**Hand-over after the visit: switched adapter for Type F sockets**

The customer sells household electrical goods. Their buyers want to cut off heaters, lamps and chargers without pulling the plug, often at a socket behind furniture. They need a switched plug adapter: it plugs into the wall socket, takes the appliance's plug, and has a switch and a light.

**Volume and price:** 300,000 a year. Middle of the market; cost counts, but not before safety.

**Mates with**
- Wall side: a CEE 7/4 plug. Body 37 mm across, pins 4.8 x 19 mm at 19 mm centres, earth faces 32 mm across.
- Appliance side: a CEE 7/3 socket. Well 39 mm across and 17.5 mm deep, pin holes 5.5 mm. Flat two-pin plugs with 4 mm pins must also stay in.

**Duty:** 16 A, 250 V, for hours at a time, in dry rooms (IP20).

**Targets**
- Body without plug, over everything that sticks out: 55 wide, 85 high, 40 mm deep at most. Mass 100 g at most.
- Off means that nothing in the socket is live, whichever way round the adapter is plugged in. The light shows when the outlet is live. Switch and light must be seen and reached from the front with a plug in, and work with one finger at 10 N or less.
- A child who pokes something into one hole must not reach a live part.
- Earth connects first and parts last, and presses on the plug with 5 N or more a side.
- A Type F plug comes out with 54 N at most; a single 4 mm pin is held with 2 N or more.
- The socket survives a 150 N push on the plug.
- 3 mm through air between the poles, and from either to earth.
- Plastics that hold live parts pass the ball-pressure test at 125 °C.
- Ordinary screwdrivers must not open it.

## Design

### What the brief really loads

Three loads size the structure: a 150 N push on the well's floor, a 54 N pull on the plug, and the sideways spring forces of the contacts. The current sets 1.5 mm² wire. The reversible plug settles the switch: a single pole could leave the live side connected, so both poles must break. The lamp lies across the switched side, so it glows only when the outlet is live.

Positions below are measured from the seam between the shells, positive toward the appliance.

### Fitting a socket, a plug and a switch into 40 mm

The socket's contacts need about 25 mm behind the seam, and the well's face stands 19.5 mm ahead of it.

| Choice | Alternative | Result at the limits |
|---|---|---|
| Socket in line with plug, contacts sunk into the hollow plug | Contacts kept inside the body | 19.5 + 25.1 + 2 wall = 46.6 mm deep; limit 40 |
| Same | Socket above the plug, switch in front of the plug | As deep as above, since the contacts no longer reach into the plug, and about 85 mm high; a 54 N pull acts 39 mm off the axis and pries at the wall socket with 2.1 N·m |
| Switch on the front, below the socket | Switch in the side | Its light is hidden from the front; level with the socket, its 22 mm of case and tabs would also widen the body to about 68 mm; limit 55 |

The body is therefore 33.5 mm deep. A round head of 24.8 mm radius follows the well, and the foot lies 51 mm below the axis. The face is sunk 1 mm round the switch, so the rocker's raised end stands only about 1.6 mm proud.

### One finger-safe shutter

Two separate flaps are simple, but each would open to a single nail, which is exactly what the brief forbids. I use one slider with a 45° ramp behind each hole. Two pins together push it aside; its edge is clear of a 4.8 mm pin after 5.3 of the 6 mm of travel. It rides on a rail only 1.2 mm wide. One object tilts it, and the loaded wing drops behind a catch 0.8 mm high.

The spring (0.3 wire, 4 mm outside, 5 active coils) has a rate of 79,000 × 0.3⁴ / (8 × 3.7³ × 5) = 0.32 N/mm. It pushes with 0.8 N at rest and 2.7 N at full travel.

### Gripping pins from 4.0 to 4.8 mm

Each contact is a two-leaf clip of 0.6 mm strip, 7 mm wide, with a free gap of 2.7 mm. Counting the flex of its base, a leaf's rate is EI/(L³/3 + L²a) = 13,860/(468 + 502) ≈ 14 N/mm. It presses with about 15 N on a 4.8 mm pin and 9 N on a 4.0 mm pin. Bending stress is 15 × 11.2 / 0.42 = 400 MPa. Half-hard brass would yield; spring-temper phosphor bronze holds to about 550 MPa. The clips float 0.35 mm each way to centre on the pins.

### Earth in one piece

Separate earth clips joined by wires would put joints into the safety path. One strip, 0.8 x 3.5 mm, runs from hook to hook: down through the body, along the plug's two earth channels and under the centre screw.

The hooks stand 29.2 mm apart, and a 32 mm plug moves each by 1.4 mm. Each arm bends over a bar 15.8 mm behind its hook, and its leg bears 16.4 mm further back. Force = 3 × 16,430 × 1.4 / (15.8² × 32.2) ≈ 8.6 N.

That bends the arm with 8.6 × 15.8 / 0.373 = 364 MPa. A plug forced 1 mm sideways would move a hook by 2.4 mm and load its arm to about 620 MPa; the bronze holds to about 550, at 2.1 mm. So a rib in each of the front shell's earth slots stops the hook's tip once the throat has moved about 1.8 mm, at about 470 MPa. That still leaves room for a 32 mm plug and the 0.35 mm of play that its pins have in their holes.

The hooks' throats lie 12.2 mm ahead of the seam. When the pins reach the contacts' mouths, the plug's face is at about 10 mm, so earth leads by roughly 2 mm.

### Where the push and pull go

A boss behind the well's floor meets a tube from the plug's face. At the tube's thin end there are 16 mm² of plastic, so 150 N gives 9 MPa. The centre screw runs through both, in line with the plug's pull. Two more screws stand between well and switch. All three are the same 2.9 x 25 mm size, with 9 mm in the boss.

### Materials and processes at 300,000 a year

| Piece | Material | Process | What it asks of the shape |
|---|---|---|---|
| Front and rear shell | flame-retardant PC; ABS softens below 125 °C | injection moulding along the plug's axis | walls mostly 1.4 to 2 mm, draft, cored bosses |
| Contact carrier | flame-retardant PBT, 30% glass | injection moulding | tray open in front, pockets open behind |
| Shutter | flame-retardant PA6 | injection moulding | hollow ramps, open spring seat |
| Plug pins (2) | brass, nickel plated | cold heading, knurling | collar, short hollow rivet end |
| Pin tags (2) | brass strip | progressive stamping | one thickness, open curl |
| Socket contacts (2) | phosphor bronze | progressive stamping | bend radius twice the thickness |
| Earth strap | phosphor bronze | stamping, multi-slide forming | bend radius twice the thickness |
| Shutter spring | spring steel | coiling | longer free than fitted |

**Bought:** a two-pole lit rocker switch (frame 27 x 14.4 mm), three thread-forming screws with a triangular recess, and wire for four links. The switch is pressed between eight crush ribs; props of the rear shell stand 0.2 mm behind it to take a hard press.

### Closing it with the wires inside

1. Solder leads to tags and contacts, away from the plastic.
2. Lay the tags in the rear shell, press in the pins and rivet them.
3. Put shutter and spring into the carrier.
4. With the front shell face down, press in the switch, then add the carrier and contacts.
5. Solder the leads to the switch with the shells side by side. The pins' leads have slack for this.
6. Close the shells, push the earth strap in from outside and drive the screws.

### Check against the brief

| Target | Verdict |
|---|---|
| 55 x 85 x 40 mm | Met: 49.6 x 75.8 x about 35, rocker included |
| 100 g | Met on an estimate of 71 g; to be weighed |
| Plug and socket faces | Met by the nominal sizes; to be gauged |
| 16 A for hours | To be tested for temperature rise |
| Dry rooms, IP20 | Met: the widest openings, the earth slots, are 5.6 mm across; a 12.5 mm ball or a finger stays out |
| Dead when off; light when live | Met by the two-pole circuit |
| Seen and reached from the front | Met with a straight plug; an angled one must be turned so that its cord leads away from the switch, and a bulky plug-in charger may cover it, which misses the target; see the question at the end |
| Finger force 10 N | To be tested on the bought switch |
| One-hole safety | Locks by geometry; to be tested with probes |
| Earth first, last to part | Met, by about 2 mm |
| Earth force 5 N | 8.6 N nominal; an estimated 5.3 N at worst after creep, too close to count as met; to be tested, and below 5 N the hooks must be bent closer together |
| Withdrawal 54 N | Met: (4 × 15 + 2 × 11) × 0.45 = 37 N, at friction 0.45 and with the earth hooks at their tightest |
| 4 mm pin held with 2 N | Met: 2 × 9 × 0.3 = 5.4 N |
| 150 N push | Centre column met at 9 MPa, where PC yields at about 60; the 1.6 mm floor round it to be tested |
| 3 mm through air | Met: 9.5 − 3 − 3.1 = 3.4 mm from a pin's collar to the earth strap's eye, 7 − 0.8 = 6.2 mm between the poles' tabs. In a straight line a tag is only 1.8 mm from the earthed screw, but unbroken plastic lies between, and the way round the tube's end is over 10 mm |
| 125 °C ball pressure | To be tested on the chosen grades |
| Ordinary screwdrivers | The triangular recess keeps out cross-head drivers; small flat blades to be tested; if one turns the screw, the recess needs a centre pin |
| Cost | Not costed |

**Weak spots still open**

- Bronze conducts less well than the wire, so the contacts will run warm. If they run too hot, they need a spring alloy richer in copper.
- The shutter's wings clear the catches by 0.4 mm. A plug with one pin more than about 0.6 mm ahead must be straightened.
- The 45° ramps jam if friction reaches 0.41, so ramps and rail must come smooth from the mould. Measure it on moulded pieces; near 0.41, the ramps must be steeper.
- A sideways knock on a pin is carried mainly by 3.8 mm of knurled length; test it.
- A plug wrenched hard sideways while half out may still bend an earth hook against its rib, which weakens the earth contact; test it. If the hook then presses with less than 5 N, rib and arm must be redrawn before release.
- The carrier's melt fronts meet in its upper bar, and its sharp inside corners need the toolmaker's attention. So do the steep shut-offs at the front shell's earth slots.
- Four soldered links cost hand work.

**To the buyer:** A bulky charger may hide the switch and its light, and the height limit leaves only 85 − 75.8 = 9.2 mm to move them down: do you accept that, or may the body be taller?

design.py (build123d, millimetres) builds the pieces and their assembly, and ends with product, the parts list, where each made piece names the folder of its shop programs. Its other words: bodies: what moves as one, the first standing still; joins: how the copies of a body hold; joints: a tree, each at 0 in the pose drawn; holds_by: the pair that keeps a setting, or hand, or load; flexible: thin and springy; stops: copies that meet at the end of a range; springs: their two ends; cables: drawn only; order: each copy with the way it comes from, and how far; show: about six seconds of the product at work; stands: false if it is held, hung or bolted down; mounted: what a wall, door or bench holds; set: formed after fitting; yearly: how many are made in a year; spec: the ratings, loads, sizes and flows of such a product.

FILE: design.py
"""Switched plug-through adapter, Type F, 16 A 250 V."""
import math

from build123d import *


# Shells and carrier: z runs along the plug's axis toward the socket, z = 0 is the seam, y is up.
HEAD_R, AXIS_H, FOOT_W, FOOT_SAG, CORNER_R = 24.8, 51, 37.4, 1, 5
WAIST = 14  # the flanks leave the round head this many degrees below its widest line
FRONT, REAR, FRONT_EDGE, REAR_EDGE, RIM_EDGE = 19.5, 14, 1.5, 2.5, 0.7
DRAFT, FRONT_DRAFT, REAR_DRAFT, SEAM = 0.5, 0.75, 2, 0.2
WALL, PLUG_WALL, THIN, RIB, LIP, LIP_H, FIT = 2, 1.8, 1.4, 1.3, 1.05, 1.6, 0.1
PLAY, SLIDE, LEAD_IN = 0.2, 0.3, 10  # clearances a side, and the angle of a mouth
PANEL_BORDER, PANEL_RING, PANEL_DEEP, PANEL_SLOPE = 2.8, 24.3, 1, 30
WINDOW_L, WINDOW_W, WINDOW_SLOPE, SWITCH_Y = 26, 13.2, 12, -35.7
CEILING, REAR_INSIDE = FRONT - PANEL_DEEP - WALL, WALL - REAR

# Socket, CEE 7/3
WELL_D, WELL_DEEP, HOLE_D, PITCH = 39, 17.5, 5.5, 19
LUGS_APART, LUG_DOWN, GROOVE_W = 33, 3, 5.8
SLOT_W, SLOT_Y, SLOT_L, SLOT_DOWN = 5.6, 14.6, 7.6, 2
HOOK_STOP = 19.8  # a rib in each slot stops the earth hook's tip here, before its arm yields
FLOOR = FRONT - WELL_DEEP
FLOOR_BACK = FLOOR - 1.6

# Plug, CEE 7/4
PLUG_D, PLUG_L, PLUG_FLATS, KEY_W, CHANNEL_W, EARTH_ACROSS = 37, 20, 32.2, 3.8, 4.6, 32
PIN_D, PIN_L, PIN_TIP = 4.8, 19, 2
COLLAR_D, COLLAR_T, SHANK_D, SHANK_HOLE, PIN_BOSS_D, PIN_BOSS_H = 6, 1.4, 3.2, 3.3, 8, 5.2
KNURL_BITE = 0.1  # the pin's straight knurl is this much larger than its seat
FLANGE_D, FLANGE_T, HOLLOW_D, HOLLOW_DEEP = 4.8, 0.5, 2.2, 0.5  # the pin's rolled rivet end
FACE = -REAR - PLUG_L
PINS = [(-PITCH / 2, 0), (PITCH / 2, 0)]

# Screws ST2.9: one through the plug's face and the earth strap, two between well and switch
SCREW_D, SCREW_L, HEAD_D, HEAD_H, BITE = 2.9, 25, 5.5, 2.4, 9
PILOT_D, CLEAR_D, TUBE_BORE, BOSS_D, RECESS_D, RECESS = 2.5, 3.2, 3.5, 6, 6.6, 2.6
SCREWS = [(-13, -22), (13, -22)]
MID_JOINT = FACE + RECESS + SCREW_L - BITE  # where the bosses of the two shells meet
LOW_JOINT = -REAR + RECESS + SCREW_L - BITE

# Earth strap: its middle line as y, z, from the screw out to the hooked tip; a plug spreads the hooks to 32
STRAP_T, STRAP_W, STRAP_R, TIP_R, EYE_D, ARM_Y = 0.8, 3.5, 1.6, 0.8, 6.2, 20.4
HOOK_Y, HOOK_Z, HOOK_L, HOOK_RAMP = 14.6, 12.2, 4.3, 30
LEG_BED, LEG_LIFT, ARM_LEAN = -20, 0.4, 0.4  # a leg leaves its channel's floor at LEG_BED, and its arm leans outward
BACKING_Y, BACKING_R, BACKING_H = 20.5, 22.2, 5  # each arm bears on the front edge of a bar in the carrier's duct
BRIDGE, LEG_Y = FACE + RECESS + STRAP_T / 2, (EARTH_ACROSS - STRAP_T) / 2
STRAP = [(5, BRIDGE), (LEG_Y, FACE), (LEG_Y, LEG_BED), (LEG_Y + LEG_LIFT, -13.5), (ARM_Y - ARM_LEAN, -9.8),
         (ARM_Y, 4.2), (HOOK_Y, HOOK_Z), (HOOK_Y + HOOK_L * math.tan(math.radians(HOOK_RAMP)), HOOK_Z + HOOK_L)]
CHANNEL_Y, ARM_BACK = LEG_Y - STRAP_T / 2, ARM_Y + STRAP_T / 2

# Socket contact: the middle line of one leaf as x, z; the free leaves stand 2.7 apart,
CONTACT_T, CONTACT_W, CONTACT_R, CONTACT_Z = 0.6, 7, 1.2, -23
LEAF = [(4, CONTACT_T / 2), (4, 4), (1.5, 11.7), (2.8, 13.9)]
EAR_W, EAR_L, TAIL_L, WIRE_HOLE, WIRE_Y = 4.4, 5.5, 9.6, 1.8, -7.6
FLOAT, EAR_SUNK = 0.35, 2  # it floats each way to centre itself on the pin, and its ears lie this deep in their notches

# Pin tag: a foot under the rivet, curled into a barrel for the wire; barrel and ribs leave a circle of 7 for the riveting punch
TAG_T, TAG_W, BARREL_X, BARREL_TURN = 0.5, 7, 4.9, 270

# Shutter, which slides toward -y between two rails, its spring and the carrier
TRAVEL, RAMP, RAMP_L, RAMP_EDGE = 6, 45, 5, 0.5
WING_X, WING_Y, STEM_X, STEM_H, STEM_TOP, STEM_FOOT, BAR = 12.8, 2.9, 4.6, 4.4, 13.4, -6.4, 1.2
TOE_W, TOE_L, SPIGOT_H, SPIGOT_L = 1, 2, 2.8, 1.8  # the chamfers that lead the foot into its channel, and the spring's spigot
TILT_ROOM, CATCH_H, CATCH_GAP, CATCH_W, CATCH_L = 1.2, 0.8, 0.5, 3, 1.5  # a ramp can rise or sink by TILT_ROOM
RAMP_H = RAMP_EDGE + RAMP_L * math.tan(math.radians(RAMP))
SHUTTER_Z = FLOOR_BACK - TILT_ROOM - RAMP_H
SPRING_D, SPRING_WIRE, SPRING_COILS, SPRING_FITTED, SPRING_FREE = 4, 0.3, 5, 9, 11.5
SPRING_Y, SPRING_Z = -(BOSS_D / 2 + PLAY + BAR), SHUTTER_Z + SPRING_D / 2
SPRING_END, TRAY, TRAY_X = SPRING_Y - SPRING_FITTED, SHUTTER_Z - TILT_ROOM, WING_X + SLIDE + PLAY
CARRIER_BACK, POCKET_X, POCKET_Y, SEAT_X = TRAY - 1.1, 13.9, CONTACT_W / 2 + PLAY, (PITCH - EAR_W) / 2
SCREEN_X, SCREEN_Y = (SLOT_W + RIB) / 2, 21.8

# Lit rocker switch, two poles in two rows of tabs: z = 0 is the face of its frame
ROCKER_R, ROCKER_W, ROCKER_TILT, ROCKER_TOP, ROCKER_DISH = 9.9, 10, 13, 4.2, 55
GRID, GRID_LINES, GRID_W, GRID_DEEP = 0.8, (21, 11), 0.2, 0.1
FRAME_L, FRAME_W, FRAME_T, CASE_L, CASE_W, CASE_DEEP, PIVOT = 27, 14.4, 2, 23.4, 12.8, 14.5, 2
TAB_W, TAB_T, TAB_L, TAB_X, TAB_Y, TAB_HOLE, PROP_X = 4.8, 0.8, 7.5, 4.2, 3.5, 4.5, 10.5
FENCE_H, CRUSH_D, CRUSH = 4, 1.2, 0.1  # the frame is pressed in between ribs, and crushes each by this much


def pull(z0, z1, angle=DRAFT, mode=Mode.ADD):
    """Extrudes the open sketch from z0 to z1; it narrows on the way by the mould's draft."""
    way = (0, 0, math.copysign(1, z1 - z0))
    prisms = extrude(amount=abs(z1 - z0), dir=way, mode=Mode.PRIVATE).solids()
    if angle:
        prisms = [prism.draft(prism.faces().filter_by(Plane.XY, reverse=True), Plane((0, 0, 0), z_dir=way), angle) for prism in prisms]
    add([Pos(Z=z0) * prism for prism in prisms], mode=mode)


def both_sides(half):
    return [(-a, b) for a, b in reversed(half)] + half


def outline(inset=0):
    """The body at the seam: round head, hollow flanks and a slightly crowned foot."""
    with BuildSketch() as shape:
        with BuildLine():
            head = CenterArc((0, 0), HEAD_R, -WAIST, 180 + 2 * WAIST)
            flank = TangentArc(head @ 1, (-FOOT_W / 2, FOOT_SAG - AXIS_H), tangent=head % 1)
            mirror(flank, Plane.YZ)
            ThreePointArc(flank @ 1, (0, -AXIS_H), (FOOT_W / 2, FOOT_SAG - AXIS_H))
        make_face()
        fillet(shape.vertices().group_by(Axis.Y)[0], CORNER_R)
        if inset:
            offset(amount=-inset)
    return shape.sketch


def screw_posts(places, z0, z1, outer, bore):
    """Posts from z0 to z1, cored from their tips."""
    for d, start, end, mode in ((outer, z0, z1, Mode.ADD), (bore, z1, z0, Mode.SUBTRACT)):
        with BuildSketch() as discs, Locations(*places):
            Circle(d / 2)
        add(discs.sketch)
        pull(start, end, mode=mode)


def well(wall=0):
    """The socket's well with its four guide lugs; with a wall, its outside."""
    with BuildPart() as cup:
        with BuildSketch():
            Circle(WELL_D / 2 + wall)
        pull(FRONT, FLOOR_BACK if wall else FLOOR, FRONT_DRAFT)
        fillet(cup.edges().group_by(Axis.Z)[0], 0.4 + wall / 2)
        with BuildPart(mode=Mode.SUBTRACT) as lugs:
            with BuildSketch(), GridLocations(LUGS_APART + 2 * wall + 10, GROOVE_W + 2 * wall + 10, 2, 2):
                RectangleRounded(10, 10, 0.7)
            pull(FLOOR_BACK, FRONT - LUG_DOWN - wall)
            fillet(lugs.edges().group_by(Axis.Z)[-1], 0.4)
    return cup.part


def front_room():
    """The hollow of the front shell, with the rebate and the slots for the earth clips."""
    with BuildPart() as room:
        with BuildSketch():
            add(outline(WALL))
        pull(0, CEILING, FRONT_DRAFT)
        fillet(room.edges().group_by(Axis.Z)[-1], 0.5)
        with BuildSketch():
            add(outline(WALL - LIP))
        pull(0, LIP_H)
        add(well(THIN), mode=Mode.SUBTRACT)
        for side, end in ((1, FLOOR), (-1, FLOOR_BACK)):  # walls round each slot; the lower ones butt on the carrier's duct
            with BuildSketch(), Locations((0, side * (SLOT_Y + SLOT_L + RIB - 2))):
                Rectangle(SLOT_W + 2 * RIB, 4)
            pull(CEILING, end, mode=Mode.SUBTRACT)
        with BuildSketch(), GridLocations(0, 2 * SLOT_Y + SLOT_L, 1, 2):
            Rectangle(SLOT_W, SLOT_L)
        pull(0, FRONT - SLOT_DOWN)
        with BuildSketch(), GridLocations(0, 2 * HOOK_STOP + 3, 1, 2):  # ribs that stop the earth hooks
            Rectangle(RIB, 3)
        pull(FRONT - SLOT_DOWN, HOOK_Z, mode=Mode.SUBTRACT)
    return room.part


def switch_fence():
    """The pocket for the switch's frame, with eight crush ribs and a funnel."""
    with BuildPart() as fence:
        with BuildSketch():
            RectangleRounded(FRAME_L + 2 * (PLAY + THIN), FRAME_W + 2 * (PLAY + THIN), THIN)
            Rectangle(FRAME_L + 2 * PLAY, FRAME_W + 2 * PLAY, mode=Mode.SUBTRACT)
            for apart in ((FRAME_L + CRUSH_D - 2 * CRUSH, FRAME_W / 2), (FRAME_L / 2, FRAME_W + CRUSH_D - 2 * CRUSH)):
                with GridLocations(*apart, 2, 2):
                    Circle(CRUSH_D / 2)
        pull(CEILING, CEILING - FENCE_H)
        with BuildSketch():
            Rectangle(FRAME_L + 1, FRAME_W + 1)
        pull(CEILING - FENCE_H, CEILING - FRAME_T, 2 * LEAD_IN, Mode.SUBTRACT)
    return fence.part


def make_front_shell():
    with BuildPart() as shell:
        with BuildSketch():
            add(outline())
        pull(SEAM, FRONT, FRONT_DRAFT)
        fillet(shell.edges().group_by(Axis.Z)[-1], FRONT_EDGE)
        add(well(), mode=Mode.SUBTRACT)
        with BuildSketch() as panel:
            add(outline(PANEL_BORDER))
            Circle(PANEL_RING, mode=Mode.SUBTRACT)
            fillet(panel.vertices().group_by(Axis.Y)[-1], 0.8)
        pull(FRONT, FRONT - PANEL_DEEP, PANEL_SLOPE, Mode.SUBTRACT)
        fillet([edge for rim in shell.faces().sort_by(Axis.Z)[-1].inner_wires() for edge in rim.edges()], RIM_EDGE)
        add(front_room(), mode=Mode.SUBTRACT)
        with BuildSketch(), Locations((0, SWITCH_Y)):
            Rectangle(WINDOW_L, WINDOW_W)
        pull(FRONT - PANEL_DEEP, CEILING, WINDOW_SLOPE, Mode.SUBTRACT)
        with Locations(Plane.XY.offset(FLOOR)), Locations(*PINS):
            CounterSinkHole(HOLE_D / 2, HOLE_D / 2 + 0.3, FLOOR - FLOOR_BACK, 90)
        add(Pos(Y=SWITCH_Y) * switch_fence())
        with BuildSketch(), Locations(*[(x, WING_Y + SLIDE + FIT + 1.5 * RIB) for x, _ in PINS]):  # ribs that square the carrier
            Rectangle(5, RIB)
        pull(FLOOR_BACK, FLOOR_BACK - 2)
        with BuildSketch(), Locations((0, (STEM_TOP + SPRING_END) / 2)):  # upper rail of the shutter
            Rectangle(BAR, STEM_TOP - SPRING_END - 2 * SLIDE)
        pull(FLOOR_BACK, SHUTTER_Z + STEM_H + SLIDE)
        screw_posts([(0, 0)], FLOOR_BACK, MID_JOINT, BOSS_D, PILOT_D)
        screw_posts(SCREWS, CEILING, LOW_JOINT, BOSS_D, PILOT_D)
    return shell.part


def plug_section(wall=0):
    """The plug at its root, with flats, guide keys and earth channels; with a wall, its inside."""
    with BuildSketch() as section:
        Rectangle(PLUG_FLATS - 2 * wall, PLUG_D + 1)
        if not wall:
            Rectangle(PLUG_D + 1, KEY_W)
        Circle(PLUG_D / 2 - wall, mode=Mode.INTERSECT)
        with GridLocations(0, 2 * (CHANNEL_Y - wall) + 10, 1, 2):
            Rectangle(CHANNEL_W + 2 * wall, 10, mode=Mode.SUBTRACT)
        fillet([corner for corner in section.vertices() if wall or abs(corner.X) > CHANNEL_W], 0.5)
    return section.sketch


def strap_bed(wall=0):
    """The groove for the earth strap and its screw in the plug's face; with a wall, the ridge behind it."""
    with BuildPart() as bed:
        with BuildSketch(Plane.YZ):
            Polygon(*both_sides([(y, z + STRAP_T / 2 + wall) for y, z in STRAP[:2]] + [(LEG_Y, FACE)])[::-1], align=None)
            if not wall:  # room for the strap's corners
                Polygon((CHANNEL_Y - 2.2, FACE), (LEG_Y, FACE), (LEG_Y, FACE + 3.4), (CHANNEL_Y - 2.2, FACE + 0.9), align=None)
                mirror(about=Plane.YZ)
        extrude(amount=CHANNEL_W / 2 + wall, both=True)
        with BuildSketch():
            Circle(RECESS_D / 2 + wall)
        pull(FACE, FACE + RECESS + STRAP_T + wall, REAR_DRAFT)
    return bed.part


def rear_room():
    """The hollow of the rear shell and its plug."""
    with BuildPart() as room:
        with BuildSketch():
            add(outline(WALL))
        pull(0, REAR_INSIDE, REAR_DRAFT)
        fillet(room.edges().group_by(Axis.Z)[0], REAR_EDGE - WALL)
        with BuildSketch():
            add(plug_section(PLUG_WALL))
        pull(REAR_INSIDE, FACE + WALL, FRONT_DRAFT)
        add(strap_bed(THIN), mode=Mode.SUBTRACT)
        with BuildSketch():
            with Locations(*PINS):
                Circle(PIN_BOSS_D / 2)
            Rectangle(PLUG_FLATS, THIN)  # ties the pins' bosses to the walls
        pull(FACE, FACE + PIN_BOSS_H, mode=Mode.SUBTRACT)
        with BuildSketch(), Locations(*SCREWS):
            Circle(RECESS_D / 2 + THIN)
        pull(-REAR, REAR_INSIDE + RECESS, REAR_DRAFT, Mode.SUBTRACT)
    return room.part


def make_rear_shell():
    with BuildPart() as shell:
        with BuildSketch():
            add(outline())
        pull(0, -REAR, REAR_DRAFT)
        fillet(shell.edges().group_by(Axis.Z)[0], REAR_EDGE)
        with BuildSketch():
            add(plug_section())
        pull(-REAR, FACE)
        add([rear_room(), strap_bed()], mode=Mode.SUBTRACT)
        with BuildSketch():  # lip
            add(outline(WALL - LIP + FIT))
            add(outline(WALL), mode=Mode.SUBTRACT)
        pull(0, LIP_H)
        with BuildSketch():  # collars that carry the ducts of the strap's arms on to the outside
            with GridLocations(0, CHANNEL_Y - THIN + ARM_BACK + WALL, 1, 2):
                RectangleRounded(CHANNEL_W + 2 * THIN, ARM_BACK + WALL - CHANNEL_Y + THIN, 0.5)
            with Locations((0, ARM_BACK + WALL / 2)), GridLocations((CHANNEL_W + RIB) / 2, 0, 2, 1):  # cored where the upper one meets the wall
                Rectangle((CHANNEL_W - RIB) / 2, WALL + 1, mode=Mode.SUBTRACT)
        pull(REAR_INSIDE, CARRIER_BACK - PLAY)
        with BuildSketch(), GridLocations(0, CHANNEL_Y + ARM_BACK, 1, 2):  # slots for the arms
            Rectangle(CHANNEL_W, ARM_BACK - CHANNEL_Y)
        pull(-REAR, CARRIER_BACK, mode=Mode.SUBTRACT)
        for length, top in ((POCKET_X + 1 - SEAT_X, CONTACT_Z - EAR_SUNK - FIT), (EAR_W, CONTACT_Z)):
            with BuildSketch(), GridLocations(2 * SEAT_X + length, 2 * POCKET_Y + RIB, 2, 2):  # seats for carrier and contacts
                Rectangle(length, RIB)
            pull(FACE + WALL, top)
        with BuildSketch(), Locations((0, SWITCH_Y)):  # T-shaped props just clear of the switch's back
            with GridLocations(2 * PROP_X, 0, 2, 1):
                Rectangle(RIB, CASE_W)
            with GridLocations(2 * PROP_X + 4, 0, 2, 1):
                Rectangle(4, RIB)
        pull(REAR_INSIDE, CEILING - CASE_DEEP - PLAY)
        screw_posts([(0, 0)], FACE + RECESS + STRAP_T, MID_JOINT, BOSS_D, TUBE_BORE)
        screw_posts(SCREWS, RECESS - REAR, LOW_JOINT, BOSS_D + 2 * FIT, TUBE_BORE)
        with BuildSketch(), Locations(*SCREWS):
            Circle(RECESS_D / 2)
        pull(-REAR, RECESS - REAR, REAR_DRAFT, Mode.SUBTRACT)
        with Locations(Plane.XY.offset(FACE).reverse()), Locations(*PINS):  # stepped seats that grip the pins' knurls
            CounterBoreHole((PIN_D - KNURL_BITE) / 2, (COLLAR_D + PLAY) / 2, COLLAR_T, PIN_BOSS_H)
    return shell.part


def tray_room(wall):
    """The cross-shaped room for the shutter and its spring, grown by wall."""
    with BuildSketch() as room:
        for x, low, high in ((TRAY_X, -WING_Y - TRAVEL, WING_Y + SLIDE), (STEM_X + SLIDE, STEM_FOOT - TRAVEL - PLAY, STEM_TOP),
                             (SPRING_D / 2 + PLAY, SPRING_END, 0)):
            with Locations((0, (low + high) / 2)):
                Rectangle(2 * (x + wall), high - low + 2 * wall)
        fillet(room.vertices(), 0.3)
    return room.sketch


def make_carrier():
    """The shutter's tray in front, the contacts' pockets behind, and a duct round each earth arm."""
    with BuildPart() as carrier:
        with BuildSketch():
            add(tray_room(RIB))
            with GridLocations(2 * SCREEN_X, 0, 2, 1):  # the ducts' sides; the shell closes the upper one
                Rectangle(RIB, 2 * SCREEN_Y)
            with Locations((0, -SCREEN_Y - RIB / 2)):  # the wall that shuts the lower one off from the switch's tabs
                Rectangle(2 * SCREEN_X + RIB, RIB)
        pull(CARRIER_BACK, FLOOR_BACK)
        with BuildSketch():  # bars that back the earth arms; the lower one is part of its duct's wall
            with GridLocations(0, 2 * BACKING_Y + WALL, 1, 2):
                Rectangle(2 * SCREEN_X + RIB, WALL)
            Circle(BACKING_R, mode=Mode.INTERSECT)
        pull(CARRIER_BACK, CARRIER_BACK + BACKING_H)
        with BuildSketch():
            add(tray_room((FLOOR_BACK - SHUTTER_Z) * math.tan(math.radians(DRAFT))))
        pull(FLOOR_BACK, TRAY, mode=Mode.SUBTRACT)
        with BuildSketch(), Locations((0, (STEM_TOP + SPRING_END) / 2)):  # rail on which the shutter slides and can tilt
            Rectangle(BAR, STEM_TOP - SPRING_END + RIB)
        pull(TRAY, SHUTTER_Z)
        with BuildSketch(), Locations((0, -WING_Y - CATCH_GAP - CATCH_L / 2)):  # catches for a shutter tilted by one pin
            with GridLocations(2 * (TRAY_X + PLAY) - CATCH_W, 0, 2, 1):
                Rectangle(CATCH_W, CATCH_L)
        pull(TRAY, TRAY + CATCH_H)
        with BuildSketch():  # a pocket for each pole, and the screw's between them
            Rectangle(2 * POCKET_X, 2 * (POCKET_Y + RIB - FIT))
            Rectangle(BOSS_D + 2 * PLAY, 2 * POCKET_Y, mode=Mode.SUBTRACT)
            with GridLocations(BOSS_D + 2 * (PLAY + RIB) + POCKET_X, 0, 2, 1):
                Rectangle(POCKET_X, 2 * POCKET_Y, mode=Mode.SUBTRACT)
        pull(CARRIER_BACK, CONTACT_Z - EAR_SUNK)
        with BuildSketch(), Locations(*PINS):  # funnelled notches in which the contacts hang by their ears
            Rectangle(EAR_W + 2 * (FLOAT + (EAR_SUNK + CONTACT_T) * math.tan(math.radians(LEAD_IN))), 2 * EAR_L)
        pull(CONTACT_Z - EAR_SUNK, CONTACT_Z + CONTACT_T + PLAY, LEAD_IN, Mode.SUBTRACT)
        with BuildSketch():
            Circle((BOSS_D + FIT) / 2)
            with Locations(*PINS):
                Circle(HOLE_D / 2)
        pull(CARRIER_BACK, SHUTTER_Z, 0, Mode.SUBTRACT)
    return carrier.part


def ramp_plane(y, z):
    return Plane((0, y, z), z_dir=Vector(0, 0, 1).rotate(Axis.X, -RAMP))


def shutter_core():
    """The hollows under the shutter's two ramps and its spigot."""
    with BuildPart() as core:
        with BuildSketch(), Locations(*PINS):
            Rectangle(4, 2 * (WING_Y - BAR))
        pull(0, RAMP_H)
        split(bisect_by=ramp_plane(WING_Y - BAR - FIT, 0), keep=Keep.BOTTOM)
        with BuildSketch(), Locations((0, SPRING_Y - 2)):
            Rectangle(SPRING_D + 2 * PLAY, 4)
        pull(0, (SPRING_D - SPIGOT_H) / 2, 0)
    return core.part

def make_shutter():
    """Two pins on the ramps drive it aside; one pin tilts it on its rail into a catch."""
    with BuildPart() as shutter:
        with BuildSketch():
            with GridLocations(WING_X + STEM_X - FIT, 0, 2, 1):
                Rectangle(WING_X - STEM_X + FIT, 2 * WING_Y)
        pull(0, RAMP_H)
        split(bisect_by=ramp_plane(WING_Y, RAMP_EDGE), keep=Keep.BOTTOM)
        with BuildSketch() as stem:
            Polygon(*both_sides([(STEM_X - TOE_W, STEM_FOOT), (STEM_X, STEM_FOOT + TOE_L), (STEM_X, STEM_TOP)]), align=None)
            fillet(stem.vertices(), 0.5)
        pull(0, STEM_H)
        with BuildSketch():
            with Locations((0, (STEM_TOP + SPRING_Y) / 2)):  # slot round the screw's boss
                SlotOverall(STEM_TOP - SPRING_Y - 2 * BAR, BOSS_D + 2 * SLIDE, rotation=90)
            with Locations((0, SPRING_Y - 2)):  # seat for the spring
                Rectangle(SPRING_D + 2 * PLAY, 4)
        pull(STEM_H, 0, mode=Mode.SUBTRACT)
        with BuildSketch(), Locations((0, SPRING_Y + (BAR / 2 - SPIGOT_L) / 2)):  # spigot that keeps the spring in its seat
            RectangleRounded(BAR, SPIGOT_L + BAR / 2, 0.4)
        pull(0, (SPRING_D + SPIGOT_H) / 2)
        add(shutter_core(), mode=Mode.SUBTRACT)
    return shutter.part

def make_spring():
    with BuildPart() as spring:
        with BuildSketch():
            Circle(SPRING_D / 2)
            Circle(SPRING_D / 2 - SPRING_WIRE, mode=Mode.SUBTRACT)
        extrude(amount=SPRING_FITTED)
    return spring.part


def bent_strip(plane, line, radius, thick, width):
    with BuildPart() as strip:
        with BuildSketch(plane):
            with BuildLine():
                FilletPolyline(*line, radius=radius + thick / 2)
            trace(line_width=thick)
        extrude(amount=width / 2, both=True)
    return strip.part


def cut_corners(part, thick):
    """The edges that run through the thickness at the highest ends of a strip."""
    short = part.edges().filter_by(GeomType.LINE).filter_by(lambda edge: abs(edge.length - thick) < 0.001)
    return short.group_by(Axis.Z)[-1]


def make_earth_strap():
    with BuildPart() as strap:
        add(bent_strip(Plane.YZ, both_sides(STRAP), STRAP_R, STRAP_T, STRAP_W))
        fillet(cut_corners(strap, STRAP_T), TIP_R)
        with Locations((0, 0, BRIDGE)):
            Cylinder(EYE_D / 2, STRAP_T)
            Hole(CLEAR_D / 2)
    return strap.part


def make_contact():
    with BuildPart() as contact:
        add(bent_strip(Plane.XZ, both_sides(LEAF), CONTACT_R, CONTACT_T, CONTACT_W))
        fillet(cut_corners(contact, CONTACT_T), TIP_R)
        with BuildSketch():
            with Locations((0, (EAR_L - TAIL_L) / 2)):
                Rectangle(EAR_W, EAR_L + TAIL_L)
            with Locations((0, WIRE_Y)):
                Circle(WIRE_HOLE / 2, mode=Mode.SUBTRACT)
        extrude(amount=CONTACT_T)
    return contact.part


def make_pin_tag():
    middle = (WIRE_HOLE + TAG_T) / 2
    with BuildPart() as tag:
        with BuildSketch(Plane.XZ):
            with BuildLine():
                foot = Line((-TAG_W / 2, TAG_T / 2), (BARREL_X, TAG_T / 2))
                JernArc(foot @ 1, foot % 1, middle, BARREL_TURN)
            trace(line_width=TAG_T)
        extrude(amount=TAG_W / 2, both=True)
        fillet(tag.edges().filter_by(Axis.Z).group_by(Axis.X)[0], TIP_R)
        Hole(SHANK_HOLE / 2)
    return tag.part


def pin_side(end_l):
    """The pin's side as r, z, from its collar on; z = 0 is the plug's face."""
    seat = PIN_BOSS_H + TAG_T
    return [(PIN_D / 2, 0), (COLLAR_D / 2, 0), (COLLAR_D / 2, COLLAR_T), (PIN_D / 2, COLLAR_T), (PIN_D / 2, PIN_BOSS_H), (SHANK_D / 2, PIN_BOSS_H),
            (SHANK_D / 2, seat + end_l), (HOLLOW_D / 2, seat + end_l), (HOLLOW_D / 2, seat - HOLLOW_DEEP), (0, seat - HOLLOW_DEEP)]


def make_pin(end_d=FLANGE_D, end_l=FLANGE_T):
    """Knurled from collar to shoulder and pressed in; the hollow end is rolled over the tag and clamps it on the shoulder, metal on metal."""
    with BuildPart() as pin:
        with BuildSketch(Plane.XZ) as half:
            Polygon((0, -PIN_L), (PIN_D / 2, -PIN_L), *pin_side(end_l), align=None)
            with Locations((HOLLOW_D / 2, PIN_BOSS_H + TAG_T)):
                Rectangle((end_d - HOLLOW_D) / 2, end_l, align=Align.MIN)
            fillet(half.vertices().group_by(Axis.Y)[0].sort_by(Axis.X)[-1], PIN_TIP)
        revolve()
    return pin.part


def make_screw():
    """Pan head, thread-forming, with a tamper-resistant triangular recess."""
    with BuildPart() as screw:
        with BuildSketch(Plane.XZ) as half:
            Polygon((0, -SCREW_L), (0.3, -SCREW_L), (SCREW_D / 2, 2.3 - SCREW_L), (SCREW_D / 2, 0), (HEAD_D / 2, 0), (HEAD_D / 2, HEAD_H), (0, HEAD_H), align=None)
            fillet(half.vertices().group_by(Axis.Y)[-1].sort_by(Axis.X)[-1], 1)
        revolve()
        with BuildSketch(Plane.XY.offset(HEAD_H)):
            RegularPolygon(1.5, 3)
        extrude(amount=-1.4, mode=Mode.SUBTRACT)
    return screw.part


def make_switch_case():
    tilt = math.radians(ROCKER_TILT)
    sweep_deep = PIVOT + PIVOT * math.cos(tilt) + math.sqrt(ROCKER_R**2 - PIVOT**2) * math.sin(tilt)  # the rocker stops on this floor
    with BuildPart() as case:
        with BuildSketch():
            RectangleRounded(FRAME_L, FRAME_W, 0.5)
        extrude(amount=-FRAME_T)
        with BuildSketch():
            Rectangle(CASE_L, CASE_W)
        extrude(amount=-CASE_DEEP)
        with BuildSketch():
            Rectangle(2 * (ROCKER_R + PLAY), ROCKER_W + 2 * PLAY)
        extrude(amount=-sweep_deep, mode=Mode.SUBTRACT)
        with Locations((0, 0, -PIVOT)):
            Cylinder(0.85, CASE_W - 0.6, rotation=(90, 0, 0), mode=Mode.SUBTRACT)
        with Locations((0, 0, -CASE_DEEP)), GridLocations(2 * TAB_X, 2 * TAB_Y, 2, 2):  # supply tabs at +x, load tabs at -x
            Box(TAB_W, TAB_T, TAB_L, align=(Align.CENTER, Align.CENTER, Align.MAX))
        with Locations((0, 0, -CASE_DEEP - TAB_HOLE)), GridLocations(2 * TAB_X, 0, 2, 1):
            Cylinder(WIRE_HOLE / 2, CASE_W, rotation=(90, 0, 0), mode=Mode.SUBTRACT)
    return case.part


def make_switch_rocker():
    """Its over-centre spring, contacts and neon are inside the bought unit."""
    with BuildPart() as rocker:
        with BuildSketch(Plane.XZ):  # a solid lens
            Circle(ROCKER_R)
            with Locations((0, ROCKER_TOP + ROCKER_DISH)):
                Circle(ROCKER_DISH, mode=Mode.SUBTRACT)
            with Locations((0, -PIVOT - ROCKER_R)):
                Rectangle(3 * ROCKER_R, 2 * ROCKER_R, mode=Mode.SUBTRACT)
        extrude(amount=ROCKER_W / 2, both=True)
        fillet(rocker.faces().sort_by(Axis.Z)[-1].edges(), 0.5)
        with BuildPart(mode=Mode.SUBTRACT):  # the fine grid that spreads the lamp's light
            across, up = GRID_LINES
            with BuildSketch():
                with GridLocations(GRID, 0, across, 1):
                    Rectangle(GRID_W, GRID * (up - 1) + GRID_W)
                with GridLocations(0, GRID, 1, up):
                    Rectangle(GRID * (across - 1) + GRID_W, GRID_W)
            extrude(amount=ROCKER_R)
            with Locations((0, 0, ROCKER_TOP + ROCKER_DISH)):
                Cylinder(ROCKER_DISH + GRID_DEEP, ROCKER_W, rotation=(90, 0, 0), mode=Mode.INTERSECT)
        Cylinder(0.8, CASE_W - 0.8, rotation=(90, 0, 0))
    return rocker.part


UPRIGHT = Location((0, FRONT, AXIS_H), (90, 0, 0))  # the socket faces -y


def place(x, y, z, turn=(0, 0, 0)):
    return UPRIGHT * Location((x, y, z), turn)


def at(x, y, z):
    return list(place(x, y, z).position)


if __name__ == "__main__":
    pin, tag, contact, screw = make_pin(), make_pin_tag(), make_contact(), make_screw()
    assembly = Compound(children=[
        UPRIGHT * make_rear_shell(),  # Rear shell-1
        UPRIGHT * make_front_shell(),  # Front shell-1
        UPRIGHT * make_carrier(),  # Contact carrier-1
        UPRIGHT * make_earth_strap(),  # Earth strap-1
        *[place(x, y, FACE) * pin for x, y in PINS],  # Plug pin
        *[place(x, y, FACE + PIN_BOSS_H, (0, 0, 180 * (x > 0))) * tag for x, y in PINS],  # Pin tag
        *[place(x, y, CONTACT_Z) * contact for x, y in PINS],  # Socket contact
        place(0, 0, SHUTTER_Z) * make_shutter(),  # Shutter-1
        place(0, SPRING_Y, SPRING_Z, (90, 0, 0)) * make_spring(),  # Shutter spring-1
        place(0, SWITCH_Y, CEILING) * make_switch_case(),  # Switch case-1
        place(0, SWITCH_Y, CEILING - PIVOT, (0, ROCKER_TILT, 0)) * make_switch_rocker(),  # Switch rocker-1
        place(0, 0, FACE + RECESS, (180, 0, 0)) * screw,  # Screw-1
        *[place(x, y, RECESS - REAR, (180, 0, 0)) * screw for x, y in SCREWS],  # Screw
    ])

SWITCH = "lit rocker switch 27 x 14.4, 2-pole, 16 A, 250 V, neon lamp 230 V 0.25 W"  # a slim special size, fitted from behind
FRONTWARD, BACKWARD, LEFT, RIGHT, UP, DOWN = [0, -1, 0], [0, 1, 0], [-1, 0, 0], [1, 0, 0], [0, 0, 1], [0, 0, -1]
WIRE_D, TAB_Z, DUCT_Z = 2.6, CEILING - CASE_DEEP - TAB_HOLE, REAR_INSIDE + 1.7
UPPER_ROW, LOWER_ROW = SWITCH_Y + TAB_Y, SWITCH_Y - TAB_Y


def from_pin(side):
    x, z = side * (PITCH / 2 - BARREL_X), FACE + PIN_BOSS_H + TAG_T + WIRE_HOLE / 2
    return [(x, -TAG_W / 2, z, DOWN), (x, -8, z, DOWN), (side * 5.3, -11.8, -22, FRONTWARD), (side * 5.6, -11.8, -14, FRONTWARD), (side * 5.6, -16, DUCT_Z, DOWN)]


def from_contact(side):
    x = side * PITCH / 2
    return [(x, WIRE_Y, CONTACT_Z + CONTACT_T / 2, FRONTWARD), (x, WIRE_Y, -16, FRONTWARD), (side * 8.8, -12.5, DUCT_Z, DOWN), (side * 8.3, -21, -7.5, DOWN)]


def wire(colour, *points):
    """An insulated link of 1.5 mm2, soldered at both ends."""
    return {"d": WIRE_D, "finish": f"{colour} plastic", "through": [["housing", at(*point), way] for *point, way in points]}


product = {
    "name": "Switched plug-through adapter, Type F",
    "yearly": 300000,
    "pieces": {
        "Rear shell": {"folder": "rear_shell", "material": "PC V0", "finish": "white plastic"},  # holds live parts: 125 C ball pressure
        "Front shell": {"folder": "front_shell", "material": "PC V0", "finish": "white plastic"},
        "Contact carrier": {"folder": "carrier", "material": "PBT-GF30 V0", "finish": "black plastic"},
        "Earth strap": {"folder": "earth_strap", "material": "phosphor bronze", "finish": "brass", "flexible": True},  # bare bronze, not plated
        "Plug pin": {"folder": "plug_pin", "material": "brass C260", "finish": "nickel", "set": True},
        "Pin tag": {"folder": "pin_tag", "material": "brass C260", "finish": "brass"},
        "Socket contact": {"folder": "socket_contact", "material": "phosphor bronze", "finish": "bronze"},  # spring temper
        "Shutter": {"folder": "shutter", "material": "PA6 V0", "finish": "#3c8c46 plastic"},
        "Shutter spring": {"folder": "shutter_spring", "material": "spring steel", "finish": "steel"},
        "Switch case": {"bought": SWITCH, "material": "pa66", "finish": "black plastic", "grams": 4},
        "Switch rocker": {"bought": SWITCH, "material": "pc", "finish": "#b01e1e plastic", "grams": 1.2},
        "Screw": {"bought": f"TAPPING {SCREW_D}x{SCREW_L} triangular recess"},
    },
    "bodies": {"housing": ["Rear shell-1"], "rocker": ["Switch rocker-1"], "shutter": ["Shutter-1"]},
    "joins": [["Plug pin-1", "Pin tag-1", "stake"], ["Plug pin-2", "Pin tag-2", "stake"],
              ["Plug pin-1", "Rear shell-1", "press"], ["Plug pin-2", "Rear shell-1", "press"], ["Switch case-1", "Front shell-1", "press"]],
    "joints": [
        {"name": "rocker", "type": "hinge", "on": "housing", "moves": "rocker", "at": at(0, SWITCH_Y, CEILING - PIVOT), "axis": DOWN,
         "range": [0, 2 * ROCKER_TILT], "holds_by": ["Switch rocker-1", "Switch case-1"]},
        # driven by the pins of the appliance's plug; it can also tilt 5 degrees on its rail, into a catch
        {"name": "shutter", "type": "slide", "on": "housing", "moves": "shutter", "at": at(0, 0, SPRING_Z), "axis": DOWN, "range": [0, TRAVEL]},
    ],
    "stops": [{"joint": "shutter", "at": end, "between": ["Shutter-1", "Contact carrier-1"]} for end in (0, TRAVEL)],
    "springs": [{"copy": "Shutter spring-1", "from": ["shutter", at(0, SPRING_Y, SPRING_Z)], "to": ["housing", at(0, SPRING_END, SPRING_Z)]}],
    # pin to supply tab and socket contact to load tab, for each pole; the pins' leads have a loop of slack, to reach with the shells open
    "cables": [
        wire("brown", *from_pin(1), (5.6, -21.5, DUCT_Z, DOWN), (5, -25.5, -5, FRONTWARD), (5, -25.5, 7, FRONTWARD), (1.5, -25.5, 10.5, LEFT),
             (-2, -25.5, 7, BACKWARD), (-0.5, -26, 1, BACKWARD), (TAB_X, UPPER_ROW, TAB_Z, DOWN)),
        wire("brown", *from_contact(1), (7.8, -30, -7.5, DOWN), (0, SWITCH_Y - 0.5, -7.3, LEFT), (-TAB_X, SWITCH_Y, -4.5, FRONTWARD), (-TAB_X, UPPER_ROW, TAB_Z, UP)),
        wire("blue", *from_pin(-1), (-5.6, -24, DUCT_Z, DOWN), (-2, -41, DUCT_Z, DOWN), (-2, -45.5, -5, FRONTWARD), (-2, -45.5, 1, FRONTWARD),
             (1.1, -45.5, 4, RIGHT), (TAB_X, -45.5, 1, BACKWARD), (TAB_X, LOWER_ROW, TAB_Z, UP)),
        wire("blue", *from_contact(-1), (-8, -39, -7.5, DOWN), (-5.5, -44.5, -5, FRONTWARD), (-TAB_X, LOWER_ROW, TAB_Z, UP)),
    ],
    "order": [  # the front shell lies face down; tags and contacts come with their leads on, which are soldered to the switch before closing
        {"group": "plug", "steps": [
            {"put": ["Rear shell-1"]},
            {"put": ["Pin tag-1", "Pin tag-2"], "from": FRONTWARD, "travel": 40},
            {"put": ["Plug pin-1", "Plug pin-2"], "from": BACKWARD, "travel": 15}]},
        {"group": "tray", "steps": [
            {"put": ["Shutter-1"]},
            {"put": ["Shutter spring-1"], "from": DOWN, "travel": 5},
            {"put": ["Contact carrier-1"], "from": BACKWARD, "travel": 15}]},
        {"put": ["Front shell-1"]},
        {"put": ["Switch case-1", "Switch rocker-1"], "from": BACKWARD, "travel": 25},
        {"put": ["@tray"], "from": BACKWARD, "travel": 25},
        {"put": ["Socket contact-1", "Socket contact-2"], "from": BACKWARD, "travel": 20},
        {"put": ["@plug"], "from": BACKWARD, "travel": 40},
        {"put": ["Earth strap-1"], "from": BACKWARD, "travel": 75},
        {"put": ["Screw-1", "Screw-2", "Screw-3"], "from": BACKWARD, "travel": 50},
    ],
    "show": [{"move": {"rocker": 2 * ROCKER_TILT}, "seconds": 1}, {"move": {"shutter": TRAVEL}, "seconds": 1.2},
             {"move": {"rocker": 0}, "seconds": 0.6}, {"light": True, "seconds": 2}, {"move": {"shutter": 0}, "seconds": 1.2}],
    "stands": False,
    "mounted": ["Rear shell-1"],  # the wall socket holds the plug's body, and grips its pins and earth strap too
    # the watts pass through to the appliance; a Type F adapter has no fuse, and the circuit's 16 A breaker protects it
    "spec": {"volts": 230, "watts": 3680, "ip": 20, "size": [2 * HEAD_R, None, AXIS_H + HEAD_R],
             "loads": [{"on": "Front shell-1", "newtons": 54, "way": FRONTWARD, "at": at(0, 0, FLOOR)},
                       {"on": "Front shell-1", "newtons": 150, "way": BACKWARD, "at": at(0, 0, FLOOR)},
                       {"on": "Plug pin-1", "newtons": 54, "way": BACKWARD},
                       {"on": "Plug pin-2", "newtons": 50, "way": DOWN, "at": at(PITCH / 2, 0, FACE - PIN_L + PIN_TIP)},
                       {"joint": "rocker", "newtons": 10}]},
}
